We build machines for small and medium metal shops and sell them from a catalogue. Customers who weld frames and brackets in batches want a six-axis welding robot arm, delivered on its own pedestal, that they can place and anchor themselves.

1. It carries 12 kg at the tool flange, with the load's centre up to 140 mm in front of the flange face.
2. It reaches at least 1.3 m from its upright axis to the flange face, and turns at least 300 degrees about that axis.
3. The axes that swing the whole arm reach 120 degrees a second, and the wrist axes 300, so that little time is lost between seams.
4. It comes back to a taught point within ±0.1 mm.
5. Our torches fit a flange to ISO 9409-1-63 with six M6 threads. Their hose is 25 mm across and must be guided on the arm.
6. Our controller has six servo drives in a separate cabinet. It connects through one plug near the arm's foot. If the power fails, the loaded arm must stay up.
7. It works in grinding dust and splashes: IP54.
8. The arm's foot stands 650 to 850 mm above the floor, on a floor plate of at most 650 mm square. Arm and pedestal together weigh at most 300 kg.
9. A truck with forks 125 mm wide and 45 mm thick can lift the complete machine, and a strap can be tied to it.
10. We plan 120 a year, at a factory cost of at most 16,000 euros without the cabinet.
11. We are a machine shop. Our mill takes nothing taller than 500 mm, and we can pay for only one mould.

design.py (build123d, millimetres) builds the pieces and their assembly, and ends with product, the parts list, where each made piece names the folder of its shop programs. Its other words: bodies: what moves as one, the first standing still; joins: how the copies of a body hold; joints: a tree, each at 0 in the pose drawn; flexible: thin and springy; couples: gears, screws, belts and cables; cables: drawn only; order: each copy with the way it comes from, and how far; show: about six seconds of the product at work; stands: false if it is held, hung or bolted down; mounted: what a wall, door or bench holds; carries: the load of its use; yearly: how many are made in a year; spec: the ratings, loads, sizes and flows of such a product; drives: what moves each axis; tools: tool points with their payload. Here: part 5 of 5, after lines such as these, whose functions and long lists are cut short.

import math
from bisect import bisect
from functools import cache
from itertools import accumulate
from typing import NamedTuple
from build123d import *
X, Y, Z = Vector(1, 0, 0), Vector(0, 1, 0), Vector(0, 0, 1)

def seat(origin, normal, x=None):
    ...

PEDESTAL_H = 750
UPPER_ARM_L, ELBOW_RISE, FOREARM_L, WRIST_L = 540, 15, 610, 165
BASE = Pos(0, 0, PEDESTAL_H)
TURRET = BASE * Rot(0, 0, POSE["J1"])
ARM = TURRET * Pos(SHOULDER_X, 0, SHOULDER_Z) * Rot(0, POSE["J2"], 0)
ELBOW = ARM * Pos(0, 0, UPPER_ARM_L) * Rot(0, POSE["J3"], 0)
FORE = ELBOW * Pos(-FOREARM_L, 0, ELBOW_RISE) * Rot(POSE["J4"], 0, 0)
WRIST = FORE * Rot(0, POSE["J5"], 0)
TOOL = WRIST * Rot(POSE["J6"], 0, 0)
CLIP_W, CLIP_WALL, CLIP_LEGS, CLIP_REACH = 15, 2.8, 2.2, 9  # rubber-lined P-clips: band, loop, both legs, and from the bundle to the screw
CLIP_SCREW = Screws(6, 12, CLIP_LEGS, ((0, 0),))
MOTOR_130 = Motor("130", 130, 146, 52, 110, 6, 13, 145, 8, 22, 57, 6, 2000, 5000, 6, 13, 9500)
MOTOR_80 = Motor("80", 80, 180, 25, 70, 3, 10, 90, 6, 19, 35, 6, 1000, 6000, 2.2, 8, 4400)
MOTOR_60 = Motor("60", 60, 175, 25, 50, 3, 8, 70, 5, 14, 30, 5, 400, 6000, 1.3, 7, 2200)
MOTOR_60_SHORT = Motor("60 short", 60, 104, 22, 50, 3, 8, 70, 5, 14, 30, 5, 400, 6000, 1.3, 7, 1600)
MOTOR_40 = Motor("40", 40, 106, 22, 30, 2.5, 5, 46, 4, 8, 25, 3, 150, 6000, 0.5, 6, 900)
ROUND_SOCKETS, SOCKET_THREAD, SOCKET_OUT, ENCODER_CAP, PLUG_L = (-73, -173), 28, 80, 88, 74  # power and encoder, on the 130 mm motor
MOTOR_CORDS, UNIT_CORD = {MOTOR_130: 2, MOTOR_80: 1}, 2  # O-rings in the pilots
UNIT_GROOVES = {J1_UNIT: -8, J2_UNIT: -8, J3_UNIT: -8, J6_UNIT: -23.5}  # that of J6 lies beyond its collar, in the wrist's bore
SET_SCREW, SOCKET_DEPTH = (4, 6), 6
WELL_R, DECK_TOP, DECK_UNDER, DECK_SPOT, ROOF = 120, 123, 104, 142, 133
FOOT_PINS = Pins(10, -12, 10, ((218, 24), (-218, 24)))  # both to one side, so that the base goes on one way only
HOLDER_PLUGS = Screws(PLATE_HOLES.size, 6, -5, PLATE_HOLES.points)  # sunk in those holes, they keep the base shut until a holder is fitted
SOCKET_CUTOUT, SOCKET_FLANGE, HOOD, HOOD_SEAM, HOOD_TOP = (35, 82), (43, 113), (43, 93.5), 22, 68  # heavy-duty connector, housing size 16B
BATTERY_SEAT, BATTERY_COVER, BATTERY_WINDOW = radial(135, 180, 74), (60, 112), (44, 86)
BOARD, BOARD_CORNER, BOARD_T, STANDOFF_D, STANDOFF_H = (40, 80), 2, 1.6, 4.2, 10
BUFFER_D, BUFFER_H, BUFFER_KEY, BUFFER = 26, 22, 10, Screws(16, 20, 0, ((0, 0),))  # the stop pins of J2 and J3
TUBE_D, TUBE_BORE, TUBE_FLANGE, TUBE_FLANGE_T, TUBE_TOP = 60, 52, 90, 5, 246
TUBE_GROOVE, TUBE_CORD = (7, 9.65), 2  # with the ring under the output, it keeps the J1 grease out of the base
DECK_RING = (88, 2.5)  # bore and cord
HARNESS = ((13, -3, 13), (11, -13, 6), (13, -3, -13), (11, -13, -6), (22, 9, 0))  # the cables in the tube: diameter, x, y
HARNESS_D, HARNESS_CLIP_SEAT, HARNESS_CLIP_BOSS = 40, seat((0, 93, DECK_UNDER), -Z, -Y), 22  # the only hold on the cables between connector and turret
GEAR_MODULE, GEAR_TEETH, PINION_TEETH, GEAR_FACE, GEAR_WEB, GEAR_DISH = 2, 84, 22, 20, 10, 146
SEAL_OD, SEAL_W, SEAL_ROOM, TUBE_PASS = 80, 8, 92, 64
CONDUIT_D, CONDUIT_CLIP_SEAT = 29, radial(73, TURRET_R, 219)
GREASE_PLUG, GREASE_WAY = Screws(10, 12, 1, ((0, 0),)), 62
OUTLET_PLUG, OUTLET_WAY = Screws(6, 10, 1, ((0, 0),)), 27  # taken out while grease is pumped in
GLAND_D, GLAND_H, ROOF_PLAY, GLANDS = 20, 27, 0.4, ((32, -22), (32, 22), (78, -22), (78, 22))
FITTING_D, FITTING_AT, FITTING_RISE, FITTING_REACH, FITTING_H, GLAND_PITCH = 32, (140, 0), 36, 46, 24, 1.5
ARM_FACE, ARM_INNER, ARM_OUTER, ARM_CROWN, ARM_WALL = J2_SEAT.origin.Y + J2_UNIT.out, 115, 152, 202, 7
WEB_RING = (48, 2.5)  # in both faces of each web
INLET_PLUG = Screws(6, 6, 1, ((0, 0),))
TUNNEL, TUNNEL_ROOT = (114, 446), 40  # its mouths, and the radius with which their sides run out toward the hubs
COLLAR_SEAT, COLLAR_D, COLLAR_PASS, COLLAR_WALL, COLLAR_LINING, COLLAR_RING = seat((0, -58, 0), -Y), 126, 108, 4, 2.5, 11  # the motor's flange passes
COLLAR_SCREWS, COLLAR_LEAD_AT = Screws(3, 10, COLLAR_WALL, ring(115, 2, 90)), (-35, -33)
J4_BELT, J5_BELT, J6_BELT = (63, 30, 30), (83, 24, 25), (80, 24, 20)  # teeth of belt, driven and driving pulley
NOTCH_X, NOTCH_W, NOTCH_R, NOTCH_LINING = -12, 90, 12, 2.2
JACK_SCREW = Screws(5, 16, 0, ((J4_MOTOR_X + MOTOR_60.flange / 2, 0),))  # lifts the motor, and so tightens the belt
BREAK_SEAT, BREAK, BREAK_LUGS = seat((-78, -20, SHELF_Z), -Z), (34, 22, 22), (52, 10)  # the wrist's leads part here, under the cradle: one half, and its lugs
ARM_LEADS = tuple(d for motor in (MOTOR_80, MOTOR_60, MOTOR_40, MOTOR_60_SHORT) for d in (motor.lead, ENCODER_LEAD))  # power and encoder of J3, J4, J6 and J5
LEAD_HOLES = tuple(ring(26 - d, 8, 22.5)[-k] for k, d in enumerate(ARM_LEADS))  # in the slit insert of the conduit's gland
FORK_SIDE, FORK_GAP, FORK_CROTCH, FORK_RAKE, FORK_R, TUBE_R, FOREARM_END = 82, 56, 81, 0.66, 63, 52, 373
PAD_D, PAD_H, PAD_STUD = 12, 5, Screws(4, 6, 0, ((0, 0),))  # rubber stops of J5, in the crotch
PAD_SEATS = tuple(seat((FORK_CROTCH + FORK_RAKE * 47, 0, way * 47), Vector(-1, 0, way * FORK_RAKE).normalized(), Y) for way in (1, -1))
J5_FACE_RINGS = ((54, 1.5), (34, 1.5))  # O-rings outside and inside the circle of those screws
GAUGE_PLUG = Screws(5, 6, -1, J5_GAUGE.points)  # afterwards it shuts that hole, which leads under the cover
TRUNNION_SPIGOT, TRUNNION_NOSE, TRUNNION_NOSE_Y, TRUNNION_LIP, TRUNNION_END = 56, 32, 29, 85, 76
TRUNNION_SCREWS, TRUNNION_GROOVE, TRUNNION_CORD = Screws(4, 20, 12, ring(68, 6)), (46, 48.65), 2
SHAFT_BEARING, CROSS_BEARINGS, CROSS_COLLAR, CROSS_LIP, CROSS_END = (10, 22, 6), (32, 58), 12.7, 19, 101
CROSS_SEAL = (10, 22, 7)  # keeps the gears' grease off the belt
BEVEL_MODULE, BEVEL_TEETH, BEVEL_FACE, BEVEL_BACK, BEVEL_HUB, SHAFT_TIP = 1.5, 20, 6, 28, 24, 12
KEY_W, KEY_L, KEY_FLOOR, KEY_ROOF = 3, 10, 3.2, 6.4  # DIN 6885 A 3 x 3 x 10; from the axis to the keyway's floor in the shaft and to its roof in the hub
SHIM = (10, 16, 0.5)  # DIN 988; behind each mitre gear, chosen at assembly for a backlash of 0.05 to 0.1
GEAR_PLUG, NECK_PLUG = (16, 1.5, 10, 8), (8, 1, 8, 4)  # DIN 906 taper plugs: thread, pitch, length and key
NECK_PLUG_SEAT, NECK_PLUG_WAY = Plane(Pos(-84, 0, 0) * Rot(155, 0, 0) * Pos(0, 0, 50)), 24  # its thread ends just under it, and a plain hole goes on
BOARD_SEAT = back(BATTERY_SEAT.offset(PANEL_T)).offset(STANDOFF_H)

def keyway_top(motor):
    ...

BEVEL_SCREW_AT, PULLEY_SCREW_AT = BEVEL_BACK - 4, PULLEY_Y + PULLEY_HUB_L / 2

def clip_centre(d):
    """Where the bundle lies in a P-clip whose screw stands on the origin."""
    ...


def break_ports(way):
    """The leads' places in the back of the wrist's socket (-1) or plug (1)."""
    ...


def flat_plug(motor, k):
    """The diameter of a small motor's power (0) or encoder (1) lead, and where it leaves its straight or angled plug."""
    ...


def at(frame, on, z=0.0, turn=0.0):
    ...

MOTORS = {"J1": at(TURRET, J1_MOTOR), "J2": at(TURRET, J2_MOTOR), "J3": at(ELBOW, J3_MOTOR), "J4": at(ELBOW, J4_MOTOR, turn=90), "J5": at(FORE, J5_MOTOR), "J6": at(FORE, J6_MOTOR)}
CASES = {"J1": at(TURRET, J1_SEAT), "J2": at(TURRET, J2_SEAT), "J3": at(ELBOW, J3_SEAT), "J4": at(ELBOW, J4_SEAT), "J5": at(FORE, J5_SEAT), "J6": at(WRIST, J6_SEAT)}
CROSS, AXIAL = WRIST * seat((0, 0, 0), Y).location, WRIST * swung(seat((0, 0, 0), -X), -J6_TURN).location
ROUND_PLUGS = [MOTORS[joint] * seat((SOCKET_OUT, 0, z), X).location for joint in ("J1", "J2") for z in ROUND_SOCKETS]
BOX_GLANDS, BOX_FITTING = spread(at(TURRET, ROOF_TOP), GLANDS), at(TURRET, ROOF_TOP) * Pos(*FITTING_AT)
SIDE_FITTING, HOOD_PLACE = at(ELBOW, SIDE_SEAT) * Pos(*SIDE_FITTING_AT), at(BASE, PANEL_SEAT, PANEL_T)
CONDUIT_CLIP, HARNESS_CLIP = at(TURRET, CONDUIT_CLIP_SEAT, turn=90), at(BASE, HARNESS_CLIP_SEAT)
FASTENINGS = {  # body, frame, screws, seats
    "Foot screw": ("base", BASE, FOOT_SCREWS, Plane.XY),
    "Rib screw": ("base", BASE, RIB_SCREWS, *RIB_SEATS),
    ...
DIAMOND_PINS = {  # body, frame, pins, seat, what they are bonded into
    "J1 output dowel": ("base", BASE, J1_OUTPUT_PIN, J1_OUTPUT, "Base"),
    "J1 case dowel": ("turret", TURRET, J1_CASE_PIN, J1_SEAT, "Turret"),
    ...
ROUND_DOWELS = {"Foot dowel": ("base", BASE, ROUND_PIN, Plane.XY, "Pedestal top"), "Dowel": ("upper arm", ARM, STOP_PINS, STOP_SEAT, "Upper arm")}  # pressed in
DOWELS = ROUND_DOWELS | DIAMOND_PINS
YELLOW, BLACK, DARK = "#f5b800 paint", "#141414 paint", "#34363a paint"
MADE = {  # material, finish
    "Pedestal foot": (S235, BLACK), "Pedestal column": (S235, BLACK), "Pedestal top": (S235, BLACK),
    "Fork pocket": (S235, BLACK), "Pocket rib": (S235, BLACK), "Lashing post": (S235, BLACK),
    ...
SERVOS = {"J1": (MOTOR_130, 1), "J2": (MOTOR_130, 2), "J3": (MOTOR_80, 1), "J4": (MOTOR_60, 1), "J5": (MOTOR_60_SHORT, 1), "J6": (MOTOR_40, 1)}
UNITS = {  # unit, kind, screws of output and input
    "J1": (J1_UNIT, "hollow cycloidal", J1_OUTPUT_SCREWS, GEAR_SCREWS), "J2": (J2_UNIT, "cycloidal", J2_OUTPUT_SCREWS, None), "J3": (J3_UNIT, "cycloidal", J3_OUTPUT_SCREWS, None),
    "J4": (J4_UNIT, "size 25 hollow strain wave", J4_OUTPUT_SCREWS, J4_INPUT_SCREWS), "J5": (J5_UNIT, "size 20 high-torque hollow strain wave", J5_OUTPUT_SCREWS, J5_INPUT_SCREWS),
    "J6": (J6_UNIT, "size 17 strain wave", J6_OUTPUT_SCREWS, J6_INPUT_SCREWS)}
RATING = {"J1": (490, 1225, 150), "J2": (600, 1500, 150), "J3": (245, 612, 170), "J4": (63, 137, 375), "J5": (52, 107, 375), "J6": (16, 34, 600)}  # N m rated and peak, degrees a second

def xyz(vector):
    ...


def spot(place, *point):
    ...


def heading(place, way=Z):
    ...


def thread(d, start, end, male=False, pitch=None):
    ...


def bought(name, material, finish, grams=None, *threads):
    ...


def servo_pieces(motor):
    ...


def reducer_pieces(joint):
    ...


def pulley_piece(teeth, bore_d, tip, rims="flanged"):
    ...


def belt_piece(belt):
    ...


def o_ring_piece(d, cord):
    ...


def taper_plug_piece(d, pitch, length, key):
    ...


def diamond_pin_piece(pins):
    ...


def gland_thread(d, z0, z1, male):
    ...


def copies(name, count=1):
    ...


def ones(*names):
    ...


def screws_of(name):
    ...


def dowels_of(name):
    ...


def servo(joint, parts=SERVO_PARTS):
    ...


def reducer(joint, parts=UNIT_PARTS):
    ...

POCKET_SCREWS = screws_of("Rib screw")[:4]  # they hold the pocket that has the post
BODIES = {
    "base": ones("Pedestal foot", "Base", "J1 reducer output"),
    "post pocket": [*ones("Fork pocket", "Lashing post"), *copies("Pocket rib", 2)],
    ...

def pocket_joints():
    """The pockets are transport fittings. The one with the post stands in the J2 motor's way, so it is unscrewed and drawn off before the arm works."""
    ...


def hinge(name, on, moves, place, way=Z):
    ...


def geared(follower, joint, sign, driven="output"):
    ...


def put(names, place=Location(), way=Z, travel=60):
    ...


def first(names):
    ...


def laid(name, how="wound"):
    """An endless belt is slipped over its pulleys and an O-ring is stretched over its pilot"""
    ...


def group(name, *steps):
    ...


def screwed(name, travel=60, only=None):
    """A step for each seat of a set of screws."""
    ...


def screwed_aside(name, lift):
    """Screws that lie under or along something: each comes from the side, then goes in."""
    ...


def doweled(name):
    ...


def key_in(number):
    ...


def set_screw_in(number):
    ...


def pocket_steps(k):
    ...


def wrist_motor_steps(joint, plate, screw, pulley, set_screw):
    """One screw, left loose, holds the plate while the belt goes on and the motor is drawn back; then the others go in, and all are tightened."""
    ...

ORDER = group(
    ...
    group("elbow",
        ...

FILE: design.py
          group("forearm",
                first("Forearm-1"), doweled("Forearm dowel"), doweled("J5 case dowel"), put("Root ring-1", FORE, X), screwed("Forearm screw"),
                [put(name, at(FORE, on), Z, 30) for name, on in zip(copies("Wrist pad", 2), PAD_SEATS)],
                group("wrist", first("Wrist body-1"), put("Neck plug-1", at(WRIST, NECK_PLUG_SEAT)), put("Gear plug-2", WRIST, X), doweled("J6 case dowel"), put(ones("J5 outer O-ring", "J5 inner O-ring"), WRIST, -Y)),
                put("@wrist", FORE, -X, 150),
                group("J5 reducer", first(reducer("J5")), put("J5 pulley-1", FORE, -Y), screwed("J5 pulley screw"), doweled("J5 output dowel")), put("@J5 reducer", FORE, -Y), screwed("J5 case screw"),
                put("J5 ring-1", CROSS, Z, 140), screwed("J5 output screw", 140),
                group("J6 drive", first(reducer("J6")), put("J6 collar-1", WRIST, X), laid("J6 reducer O-ring-1", "opened"), put("J6 shaft-1", WRIST, X), screwed("J6 shaft screw", 90),
                      put(ones("J6 bearing inner ring", "J6 bearing outer ring"), WRIST, X), put("Shaft circlip-1", WRIST, X), put("Gear shim-2", WRIST, X), key_in(3), put("Bevel gear-2", WRIST, X), set_screw_in(6)),
                put("@J6 drive", WRIST, -X, 110), screwed("J6 case screw"),
                group("trunnion", first("Trunnion-1"), laid("Trunnion O-ring-1", "opened"),
                      group("cross shaft", first("Cross shaft-1"), put(ones("Cross bearing inner ring", "Cross bearing outer ring"), CROSS, -Z), put(["Cross bearing inner ring-2", "Cross bearing outer ring-2"], CROSS)),
                      put("@cross shaft", CROSS, Z, 80), put("Bore circlip-1", CROSS), put("Cross seal-1", CROSS), put("Gear spacer-1", CROSS, -Z), put("Gear shim-1", CROSS, -Z),
                      key_in(2), put("Bevel gear-1", CROSS, -Z), set_screw_in(5), key_in(1), put("Cross pulley-1", CROSS), set_screw_in(4)),
                put("@trunnion", CROSS, Z, 90), screwed("Trunnion screw"), put(ones("Support bearing inner ring", "Support bearing outer ring"), CROSS), put("Gear plug-1", WRIST, -Z, 30),
                wrist_motor_steps("J5", "J5 motor plate", "J5 motor screw", "J5 motor pulley", 2), wrist_motor_steps("J6", "Motor plate", "Servo 40 screw", "Wrist motor pulley", 3),
                put("Gauge plug-1", FORE, Y), put("Wrist cover-1", FORE, -Y), put("Wrist cover-2", FORE, Y), screwed("Cover screw"),
                group("tool flange", first("Tool flange-1"), doweled("Flange dowel")), put("@tool flange", WRIST, -X), screwed("Flange screw")),
          put("@forearm", FORE, -X), screwed_aside("Root screw", 26), screwed("Rail screw"), screwed("Blanking screw", 20), screwed("Cheek screw", 20),
          put("Plug hatch-1", FORE, -Z), screwed("Plug hatch screw")),
    put("@elbow", ARM, -Y, 140), put("Head disc-1", ARM, Y), screwed("J3 output screw", 120), put("J3 plug ring-1", ARM, Y), screwed("J3 inlet plug"), put("Head cap-1", ARM, Y), screwed("Head cap screw"),
    put("Connector plate-1", HOOD_PLACE), screwed("Panel screw"), put(ones("Connector housing", "Connector hood"), HOOD_PLACE), screwed("Socket screw"),
    group("battery", first("Battery cover-1"), put(copies("Standoff", 4), at(BASE, BATTERY_SEAT)), put("Battery board-1", at(BASE, BOARD_SEAT)), screwed("Board screw")),
    put("@battery", at(BASE, BATTERY_SEAT)), screwed("Battery cover screw"),
    pocket_steps(0), pocket_steps(1),
)["steps"]


def leg(body, frame, *points):
    """Points of a cable's way on one body: (x, y, z), or with its heading there."""
    return [(body, Vector(spot(frame, *p[:3])), Vector(heading(frame, Vector(p[3:]))) if p[3:] else None) for p in points]


def port(body, place, z, way, x=0.0, y=0.0):
    return leg(body, place, (x, y, z, 0, 0, way))


def cable(d, finish, *legs):
    points = [p for part in legs for p in part]
    steps = [(b[1] - a[1]).normalized() for a, b in zip(points, points[1:])]
    ways = [given or (come + go).normalized() for (_, _, given), come, go in zip(points, steps[:1] + steps, steps + steps[-1:])]
    return {"d": d, "finish": finish, "through": [[body, xyz(p), xyz(way)] for (body, p, _), way in zip(points, ways)]}


def round_the_base(across, aside):
    """From the connector through the clip, in a slack loop round the base, and up through J1."""
    (x, _, z), way = clip_centre(HARNESS_D), [Vector(p) for p in HARNESS_LOOP]
    aheads = [(after - before).normalized() for before, after in zip(way, way[2:])]
    rights = [ahead.cross(Z).normalized() for ahead in aheads]
    lead_in, _, *loop = [tuple(p + right * aside + right.cross(ahead) * across) for p, ahead, right in zip(way[1:], aheads, rights)]
    return (port("base", HOOD_PLACE, -10, -1, min(max(aside, -7), 7), 2 * across) + leg("base", BASE, lead_in) + leg("base", HARNESS_CLIP, (x - aside, 0, z - across, 0, 1, 0))
            + leg("base", BASE, *loop, (across, aside, DECK_UNDER, 0, 0, 1)) + leg("turret", TURRET, (across, aside, TUBE_TOP - 36, 0, 0, 1)))


def motor_cable(gland, plug, *loop):
    d, *place = HARNESS[plug]
    return cable(d, GREY, round_the_base(*place), leg("turret", TURRET, (*place, TUBE_TOP + 4, 0, 0, 1)), port("turret", BOX_GLANDS[gland], -10, 1), port("turret", BOX_GLANDS[gland], GLAND_H, 1),
                 leg("turret", TURRET, *loop), port("turret", ROUND_PLUGS[plug], PLUG_L, -1), port("turret", ROUND_PLUGS[plug], 0, -1))


def plugged(body, place):
    return port(body, place, 0, -1) + port(body, place, -SOCKET_DEPTH, -1)


def arm_lead(hole, end, *way):
    """One of the eight leads that the conduit brings to the elbow."""
    return cable(ARM_LEADS[hole], LEAD_FINISH[hole % 2], *(port("elbow", SIDE_FITTING, z, -1, *LEAD_HOLES[hole]) for z in (14, -10)), leg("elbow", ELBOW, *way), plugged("elbow", end))


def motor_plug(joint, k):
    return MOTORS[joint] * flat_plug(SERVOS[joint][0], k)[1].location


def break_port(way, k):
    return at(ELBOW, BREAK_SEAT) * break_ports(way)[k].location


def wrist_leads(joint, hole, pole, y, z, inlet, loop, outlet):
    """A lead from the gland to the wrist's socket, and the one from its plug through J4 to the motor."""
    start = break_port(1, pole)
    return (arm_lead(hole, break_port(-1, pole), *inlet),
            cable(ARM_LEADS[hole], LEAD_FINISH[hole % 2], port("elbow", start, -SOCKET_DEPTH, 1), port("elbow", start, 0, 1), leg("elbow", ELBOW, *loop, (-119, y, ELBOW_RISE + z, -1, 0, 0)),
                  leg("forearm", FORE, (FOREARM_END + 20, y, z, -1, 0, 0), (300, y, z, -1, 0, 0), *outlet), plugged("forearm", motor_plug(joint, hole % 2))))


# The cabinet (400 V three-phase, six servo drives, 24 V supply, safety unit) is left out; all ends at the base's connector.
# Rails: drive outputs 0 to 230 V, 77 A peak in all; 24 V 4 A for the brakes; 5 V 0.6 A for the encoders; 3.6 V from the cell on the battery board, for their turn counts.
# J1, J2: 2 kW, 7.5 A, 22 A peak, drives 1 and 2; a 13 mm cable (4 x 2.5 mm2, brake pair) and an 11 mm encoder cable each, up the tube and out of the box's glands.
# J3: 1 kW, 4 A, 12 A peak, an 8 mm lead (4 x 0.75 mm2, brake pair); J4, J5: 400 W, 2.6 A, 8 A peak, 7 mm (4 x 0.5); J6: 150 W, 1.6 A, 5 A peak, 6 mm (4 x 0.34); drives 3 to 6.
# The 22 mm trunk is a sleeve round their eight leads: power and brake (orange) and encoder (black, 5 mm) for each motor. Up to the elbow they are drawn as trunk and conduit only
# Each encoder lead has four pairs in a screen: 5 V, data and thermistor from the base's connector, and the 3.6 V backup pair, which joins it behind that connector.
# The leads of J5 and J6 part at a connector in the elbow, so that the J4 belt or the forearm comes off without them; their motor plugs pass the liner one by one.
# That connector has 2 x 6 power contacts (three phases, earth, brake pair) and 20 for signals: 2 x 8 cores, both screens and two spare.
# From it the four leads hang in a deep loop over the belly, which shares the twist of J4 with their run through the forearm; they are plugged in untwisted, with J4 at zero.
# The J4 motor is plugged in at its rear end, outside the casting, before the notch liner slides on over plugs and leads.
# The harness is made on the bench. Its crimped contacts pass glands and tube bare, and are then clicked into their plugs; at the base that is done outside, on the loop's slack.
# Between the clip in the base and the glands on the turret 0.9 m or more of each cable lies free: J1 twists it by 190 degrees a metre at most, and the torsion cable is rated for 360.
# Connector: the six phases of J1 and J2 on 16 A contacts, the twelve of J3 to J6 on 10 A contacts, 12 brake and 36 encoder and thermistor contacts in two screened modules, earth on the frame.
# Each power lead has an earth core to its motor's housing; the earth screw on the base takes the welding booth's earth wire.
# Each brake has its own 24 V output at its drive; each encoder lead also carries the winding's thermistor.
# The stop buttons on cabinet and pendant and the gate switch give a stop of category 1 (SS1): the drives ramp down within the limits under RATING, and the safety unit watches the ramp.
# At standstill, or after 1 s, the brakes fall in, and the drives' safe-torque-off inputs and two contactors open.
GREY, LEAD_FINISH, (TRUNK_D, *TRUNK_AT) = "#3c3d42 rubber", ("orange rubber", "black rubber"), HARNESS[-1]
HARNESS_LOOP = ((144, 94, 80), (97, 81, 81), (0, 122, 81), (-91, 93, 76), (-144, 8, 64), (-93, -110, 50), (22, -144, 40), (65, -123, 32), (81, -79, 26), (62, -32, 28), (18, -2, 57),
                (0, 0, DECK_UNDER))  # the bundle's middle, from the connector to the tube
ELBOW_MOUTH = BOX_FITTING * seat((FITTING_REACH, 0, FITTING_RISE), X).location
TUNNEL_Y = ARM_OUTER + 22
CABLES = [
    cable(34, "black rubber", port("base", HOOD_PLACE, HOOD_SEAM, 1), port("base", HOOD_PLACE, HOOD_TOP + 14, 1), leg("base", BASE, (320, 218, 10), (332, 258, -200), (280, 262, -570), (380, 400, 18 - PEDESTAL_H, 1, 1, 0))),
    motor_cable(3, 0, (90, 33, 408), (165, 26, 404), (228, -4, 384), (250, -60, 356), (210, -101, 331)),
    motor_cable(1, 1, (45, 33, 436), (110, 30, 442), (180, 6, 418), (236, -34, 404), (246, -84, 410), (205, -108, 424)),
    motor_cable(2, 2, (58, -26, 418), (82, -70, 456), (104, -122, 446), (112, -168, 395), (94, -188, 328), (44, -194, 238), (-29, -194, 162), (-95, -176, 140), (-160, -130, 152)),
    motor_cable(0, 3, (30, -34, 456), (76, -90, 482), (119, -142, 464), (136, -180, 411), (127, -200, 351), (85, -208, 260), (23, -210, 184), (-49, -210, 139), (-111, -208, 133), (-166, -204, 158)),
    cable(TRUNK_D, "black rubber", round_the_base(*TRUNK_AT), leg("turret", TURRET, (12, 1, TUBE_TOP, 0.2, 0, 1)), port("turret", BOX_FITTING, -10, 1), port("turret", BOX_FITTING, 4, 1), port("turret", ELBOW_MOUTH, -12, 1)),
    cable(CONDUIT_D, "black rubber", port("turret", ELBOW_MOUTH, -12, 1), leg("turret", TURRET, (222, 26, 250), (256, 96, 186), (188, 152, 164)), leg("turret", CONDUIT_CLIP, (*clip_centre(CONDUIT_D), 0, -1, 0)),
          leg("turret", TURRET, (-74, 203, 185), (-168, 196, 279)), leg("upper arm", ARM, (0, TUNNEL_Y, TUNNEL[0] - 20, 0, 0, 1), (0, TUNNEL_Y, TUNNEL[1] + 20, 0, 0, 1)),
          leg("elbow", ELBOW, (97, 228, 10), (38, 325, 62), (-100, 260, 71)), port("elbow", SIDE_FITTING, FITTING_H + 10, -1), port("elbow", SIDE_FITTING, 4, -1)),
    arm_lead(0, motor_plug("J3", 0), (-95, 57, 64), (-72, 44, 37), (-51, 31, 7)),
    arm_lead(1, motor_plug("J3", 1), (-85, 52, 65), (-63, 44, 41), (-60, 12, 12), (-50, -14, -24), (COLLAR_LEAD_AT[0], COLLAR_SEAT.origin.Y, COLLAR_LEAD_AT[1], 0, -1, 0), (-41, -122, -37)),
    arm_lead(2, motor_plug("J4", 0), (-96, 48, 90), (-40, 36, 105), (NOTCH_X, 35.5, 105.5, 1, 0, 0)), arm_lead(3, motor_plug("J4", 1), (-103, 54, 94), (-58, 51, 101), (NOTCH_X, 35, 89.5, 1, 0, 0)),
    *wrist_leads("J6", 4, 3, 4, -4, ((-116, 64, 74), (-91, 39, 44)), ((-88, -73, 25), (-79, -70, -35), (-77, -23, -38), (-92, -2, -2)), ((228, 24, -22),)),
    *wrist_leads("J6", 5, 2, -4, -4, ((-118, 56, 60), (-103, 37, 42)), ((-102, -63, 36), (-115, -74, -25), (-93, -41, -40), (-98, -11, -1)), ((227, -25, -22),)),
    *wrist_leads("J5", 6, 1, -4, 4, ((-112, 65, 62), (-97, 36, 36)), ((-100, -70, 14), (-93, -71, -34), (-84, -34, -41), (-91, -10, 3)), ((241, -25, 19),)),
    *wrist_leads("J5", 7, 0, 4, 4, ((-97, 54, 55), (-78, 33, 41)), ((-74, -73, 21), (-71, -65, -40), (-65, -12, -41), (-85, 2, 2)), ((237, 27, 19),)),
    cable(4, "red rubber", port("base", at(BASE, BOARD_SEAT), BOARD_T, 1, 0, -30), leg("base", BASE, (-88, 122, 36), (0, 152, 34), (92, 112, 38)), port("base", HOOD_PLACE, -10, 1, 0, -36)),
]

product = {
    "name": "Six-axis welding robot arm, 12 kg, on its pedestal",
    "yearly": 120,
    "pieces": {
        **{name: {"folder": name.lower().replace(" ", "_"), "material": material, "finish": finish} for name, (material, finish) in MADE.items()},
        **{name: piece for motor in (MOTOR_130, MOTOR_80, MOTOR_60, MOTOR_60_SHORT, MOTOR_40) for name, piece in servo_pieces(motor).items()},
        **{name: piece for joint in UNITS for name, piece in reducer_pieces(joint).items()},
        **{name: {"bought": f"ISO4762 M{screws.size}x{screws.length}", "finish": "zinc steel" if name in ("Foot screw", "Earth screw", "Mount screw") else "blackened steel"} for name, (_, _, screws, *_) in FASTENINGS.items()},
        **{f"{joint} reducer O-ring": o_ring_piece(unit.body, UNIT_CORD) for joint, (unit, *_) in UNITS.items() if unit in UNIT_GROOVES},
        **{f"Servo {motor.frame} O-ring": o_ring_piece(motor.pilot, cord) for motor, cord in MOTOR_CORDS.items()},
        "J4 belt": belt_piece(J4_BELT), "J5 belt": belt_piece(J5_BELT), "J6 belt": belt_piece(J6_BELT),
        "J4 motor pulley": pulley_piece(J4_BELT[2], MOTOR_60.shaft, keyway_top(MOTOR_60)),
        "J5 motor pulley": pulley_piece(J5_BELT[2], MOTOR_60_SHORT.shaft, keyway_top(MOTOR_60_SHORT)),
        "Wrist motor pulley": pulley_piece(J6_BELT[2], MOTOR_40.shaft, keyway_top(MOTOR_40), "without flanges"),
        "Cross pulley": pulley_piece(J6_BELT[1], SHAFT_BEARING[0], KEY_ROOF),
        "Bevel gear": bought(f"mitre gear, module {BEVEL_MODULE}, {BEVEL_TEETH} teeth, hardened, with keyway", "steel", "steel", None, thread(4, (KEY_ROOF, 0, BEVEL_SCREW_AT), (BEVEL_HUB / 2, 0, BEVEL_SCREW_AT))),
        "Set screw": {"bought": "ISO4026 M{}x{}".format(*SET_SCREW)},
        "Neck plug": taper_plug_piece(*NECK_PLUG), "Gear plug": taper_plug_piece(*GEAR_PLUG),
        "Diamond pin": diamond_pin_piece(FOOT_PINS),
        **{name: diamond_pin_piece(pins) for name, (_, _, pins, *_) in DIAMOND_PINS.items()},
        "Jack screw": {"bought": f"ISO4026 M{JACK_SCREW.size}x{JACK_SCREW.length}"},
        **{name: {"bought": f"ISO4026 M{screws.size}x{screws.length}"} for name, screws in (("Holder plug", HOLDER_PLUGS), ("Gauge plug", GAUGE_PLUG))},

        **{name: {"bought": f"ISO2338 {pins.d}x{pins.high - pins.low}"} for name, (_, _, pins, *_) in ROUND_DOWELS.items()},
        "Key": bought(f"parallel key DIN6885 A {KEY_W} x {KEY_W} x {KEY_L}, steel C45", "steel C45", "steel"),
        "Gear shim": bought("shim ring {} x {} x {}, steel, DIN 988".format(*SHIM), "steel", "steel"),
        "Wrist pad": bought(f"rubber bumper {PAD_D} x {PAD_H}, stud M{PAD_STUD.size} x {PAD_STUD.length}", "rubber", "black rubber", 2, thread(PAD_STUD.size, (0, 0, 0), (0, 0, -PAD_STUD.length), True)),
        "Standoff": {"bought": f"STANDOFF M3x{STANDOFF_H}"},
        "Cross bearing inner ring": {"bought": "BEARING 6900"}, "Cross bearing outer ring": {"bought": "BEARING 6900"},
        "J6 bearing inner ring": {"bought": "BEARING 6003"}, "J6 bearing outer ring": {"bought": "BEARING 6003"},
        **{f"Support bearing {side} ring": bought("sealed thin section ball bearing 80 x 100 x 10", "bearing steel", "ground steel", 75) for side in ("inner", "outer")},
        "Bore circlip": bought("retaining ring for a 22 mm bore", "spring steel", "blackened steel") | {"flexible": True},
        "Shaft circlip": bought("retaining ring for a 17 mm shaft", "spring steel", "blackened steel") | {"flexible": True},
        "Tube seal": bought(f"rotary shaft seal {TUBE_D} x {SEAL_OD} x {SEAL_W}, type A, nbr", "rubber NBR", "black rubber"),
        "Cross seal": bought("rotary shaft seal {} x {} x {}, type A, FKM".format(*CROSS_SEAL), "rubber", "black rubber"),
        "Buffer": bought(f"stop pin {BUFFER_D} x {BUFFER_H}, class 10.9, with a polyurethane jacket, stud M{BUFFER.size} x {BUFFER.length}", "steel", "black rubber", 90, thread(BUFFER.size, (0, 0, 0), (0, 0, -BUFFER.length), True)),
        **{name: bought(f"P-clip {d} mm with long legs, band {CLIP_W} wide, rubber-lined steel, M{CLIP_SCREW.size}", "steel", "black rubber", 0.7 * d) for name, d in (("Harness clip", HARNESS_D), ("Conduit clip", CONDUIT_D))},
        **{f"Wrist {part}": bought("keyed connector with a latch, 12 power and 20 signal contacts, 250 V 9 A", "PA6", "black plastic") for part in ("socket", "plug")},
        "Tube O-ring": o_ring_piece(TUBE_D, TUBE_CORD), "Trunnion O-ring": o_ring_piece(TRUNNION_SPIGOT, TRUNNION_CORD),
        **{name: bought("O-ring {} x {}, NBR".format(*size), "rubber NBR", "black rubber") for name, size in (("Deck O-ring", DECK_RING), ("Web O-ring", WEB_RING), *zip(("J5 outer O-ring", "J5 inner O-ring"), J5_FACE_RINGS))},
        **{name: bought(f"flat sealing ring DIN 7603 {screws.size} x {screws.size + 4} x {screws.grip}, copper, for M{screws.size}", "copper", "copper")
           for name, screws in (("Plug ring", GREASE_PLUG), ("Outlet ring", OUTLET_PLUG), ("J2 plug ring", INLET_PLUG), ("J3 plug ring", OUTLET_PLUG))},
        "Gland": bought("cable gland M20 x 1.5, cable 7 to 13 mm, black polyamide", "PA6", "black plastic", None, gland_thread(GLAND_D, 0, -9, True)),
        "Gland nut": bought("locknut M20 x 1.5", "PA6", "black plastic", None, gland_thread(GLAND_D, 0, 6, False)),
        "Conduit elbow": bought("elbow conduit gland M32 x 1.5 with strain relief", "PA6", "black plastic", None, gland_thread(FITTING_D, 0, -10, True)),
        "Conduit fitting": bought("conduit gland M32 x 1.5 with a slit sealing insert for eight leads", "PA6", "black plastic", None, gland_thread(FITTING_D, 0, -10, True)),
        "Conduit nut": bought("locknut M32 x 1.5", "PA6", "black plastic", None, gland_thread(FITTING_D, 0, 6, False)),
        "Motor plug": bought("keyed circular plug for a servo motor, with cable clamp", "aluminium", BLACK, 90, thread(SOCKET_THREAD, (0, 0, 0), (0, 0, -10), False, 1.5)),
        **{f"Connector {part}": bought("heavy-duty connector, size 16B, four modules: 8 x 16 A, 12 x 10 A, twice 25 x 4 A; with its hood", "aluminium", "#8d9096 paint", 260) for part in ("housing", "hood")},
    },
    "bodies": {body: names + [copy for table, copies_of in ((FASTENINGS, screws_of), (DOWELS, dowels_of)) for name, entry in table.items() if entry[0] == body
                              for copy in copies_of(name) if copy not in POCKET_SCREWS] for body, names in BODIES.items()},
    "joins": [  # the welds are MAG fillets, but for the butt weld in the column; the glue is anaerobic retaining compound
        ["Pedestal column-1", "Pedestal foot-1", "weld"], ["Pedestal top-1", "Pedestal neck-1", "weld"], ["Pedestal neck-1", "Pedestal column-1", "weld"],
        ["Diamond pin-1", "Pedestal top-1", "glue"], ["Stop pin-1", "Base-1", "glue"],
        *[[f"Pocket rib-{k + 1}", f"Fork pocket-{k // 2 + 1}", "weld"] for k in range(4)], ["Lashing post-1", "Fork pocket-1", "weld"],
        *[[name, "Cable box-1", "weld"] for name in copies("Box side", 2)],
        *[[name, "Battery cover-1", "press"] for name in copies("Standoff", 4)],
        *[[copy, f"{entry[-1]}-1", "glue" if name in DIAMOND_PINS else "press"] for name, entry in DOWELS.items() for copy in dowels_of(name)],
        *[[name, "Cross shaft-1", "press"] for name in copies("Cross bearing inner ring", 2)],
        ["Tube seal-1", "Turret-1", "press"], ["Cable liner-1", "J4 hub-1", "press"], ["Cross seal-1", "Trunnion-1", "press"],
        ["Support bearing inner ring-1", "Trunnion-1", "press"], ["Support bearing outer ring-1", "Forearm-1", "glue"],
        ["J6 bearing inner ring-1", "J6 shaft-1", "press"],
        ["Notch gasket-1", "Servo 60 housing-1", "glue"],  # with the covers' liquid gasket, which also fills the motor's grooves
    ],
    "joints": [
        # The ranges are the controller's. J1 to J3 meet a stop pin and J5 a rubber pad 1 to 3 degrees past both ends; J4 and J6 have none.
        # A stop pin that was hit at speed is bent, and is replaced.
        # Grease, NLGI 00: J1 is pumped in at the turret's side until it shows at the deck, and then runs back out down to the side plug. J2 and J3 are pumped in under the arm's caps,
        # through the reducer, until it shows beside the motor (J3 with the forearm 40 degrees below level). Each room so keeps a cushion of air, which takes the warm grease's swelling off the seals.
        # The plug on the front of the drum drains J2; J1 is sucked empty through the pinion's room, with its motor off.
        # The wrist takes 0.3 litres of NLGI 00 for its mitre gears, which also wets their bearings. O-rings shut it at trunnion, J6 pilot and J5 output, and taper plugs its ports;
        # half its room stays air, so 40 K of warming give 14 kPa, where the shaft seals bear 50.
        *pocket_joints(),
        hinge("J1", "base", "turret", CASES["J1"], -Z), hinge("J2", "turret", "upper arm", CASES["J2"]), hinge("J3", "upper arm", "elbow", CASES["J3"]),
        hinge("J4", "elbow", "forearm", CASES["J4"], -Z), hinge("J5", "forearm", "wrist", CASES["J5"]), hinge("J6", "wrist", "flange", CASES["J6"], -Z),
        hinge("J1 input", "turret", "J1 input", CASES["J1"], -Z), hinge("J1 rotor", "turret", "J1 rotor", MOTORS["J1"], -Z), hinge("J2 rotor", "turret", "J2 rotor", MOTORS["J2"]),
        hinge("J3 rotor", "elbow", "J3 rotor", MOTORS["J3"]), hinge("J4 input", "elbow", "J4 input", CASES["J4"], -Z), hinge("J4 rotor", "elbow", "J4 rotor", MOTORS["J4"], -Z),
        hinge("J5 input", "forearm", "J5 input", CASES["J5"]), hinge("J5 rotor", "forearm", "J5 rotor", MOTORS["J5"], -Z), hinge("J6 rotor", "forearm", "J6 rotor", MOTORS["J6"]),
        hinge("J6 input", "wrist", "J6 input", CASES["J6"], -Z), hinge("cross shaft", "wrist", "cross shaft", CROSS * Pos(0, 0, CROSS_BEARINGS[0])),
    ],
    "couples": [
        geared("J1 input", "J1", -1, "case"), geared("J2 rotor", "J2", 1), geared("J3 rotor", "J3", -1, "case"), geared("J4 input", "J4", -1), geared("J5 input", "J5", -1), geared("J6 input", "J6", -1),
        {"follows": "J1 rotor", "drive": "J1 input", "ratio": -GEAR_TEETH / PINION_TEETH, "between": ones("Pinion", "Centre gear")},
        {"follows": "J4 rotor", "drive": "J4 input", "between": ones("J4 motor pulley", "J4 pulley"), "belt": "J4 belt-1"},
        {"follows": "J5 rotor", "drive": "J5 input", "between": ones("J5 motor pulley", "J5 pulley"), "belt": "J5 belt-1"},
        {"follows": "cross shaft", "drive": "J6 input", "ratio": 1, "between": copies("Bevel gear", 2)},
        {"follows": "J6 rotor", "drive": "cross shaft", "between": ones("Wrist motor pulley", "Cross pulley"), "belt": "J6 belt-1"},
    ],
    "drives": [{"joint": joint, "by": servo(joint, ("stator", "rotor")), "rated": rated, "peak": peak, "speed": speed, "brake": True} | ({"with": "J5"} if joint == "J6" else {})
               for joint, (rated, peak, speed) in RATING.items()],
    "tools": [{"on": "Tool flange-1", "at": spot(TOOL, -WRIST_L, 0, 0), "payload_kg": 12}],
    "cables": CABLES,
    "order": ORDER,
    "show": [
        {"move": {"J2": -50, "J3": 35, "J4": -22, "J5": -50}, "seconds": 1.3},
        {"move": {"J1": -60, "J2": -95, "J3": 72, "J4": -50, "J5": -70, "J6": -180}, "seconds": 1.3},
        {"move": {"J1": 22, "J4": 10, "J6": 200}, "seconds": 2.2, "steady": True},
        {"move": {"J1": 0, "J2": -50, "J3": 35, "J4": 0, "J5": 0, "J6": 0}, "seconds": 1},
        {"move": {"J2": 0, "J3": 0}, "seconds": 0.8},
    ],
    "carries": [{"on": ["Tool flange-1"], "newtons": 118}],
    "stands": False,
    "mounted": ["Pedestal foot-1"],
    "spec": {"grams": 255000, "mates": [["Tool flange-1", "PCD 63"]]},  # estimate: 135 kg of arm, 120 of pedestal and pockets
}
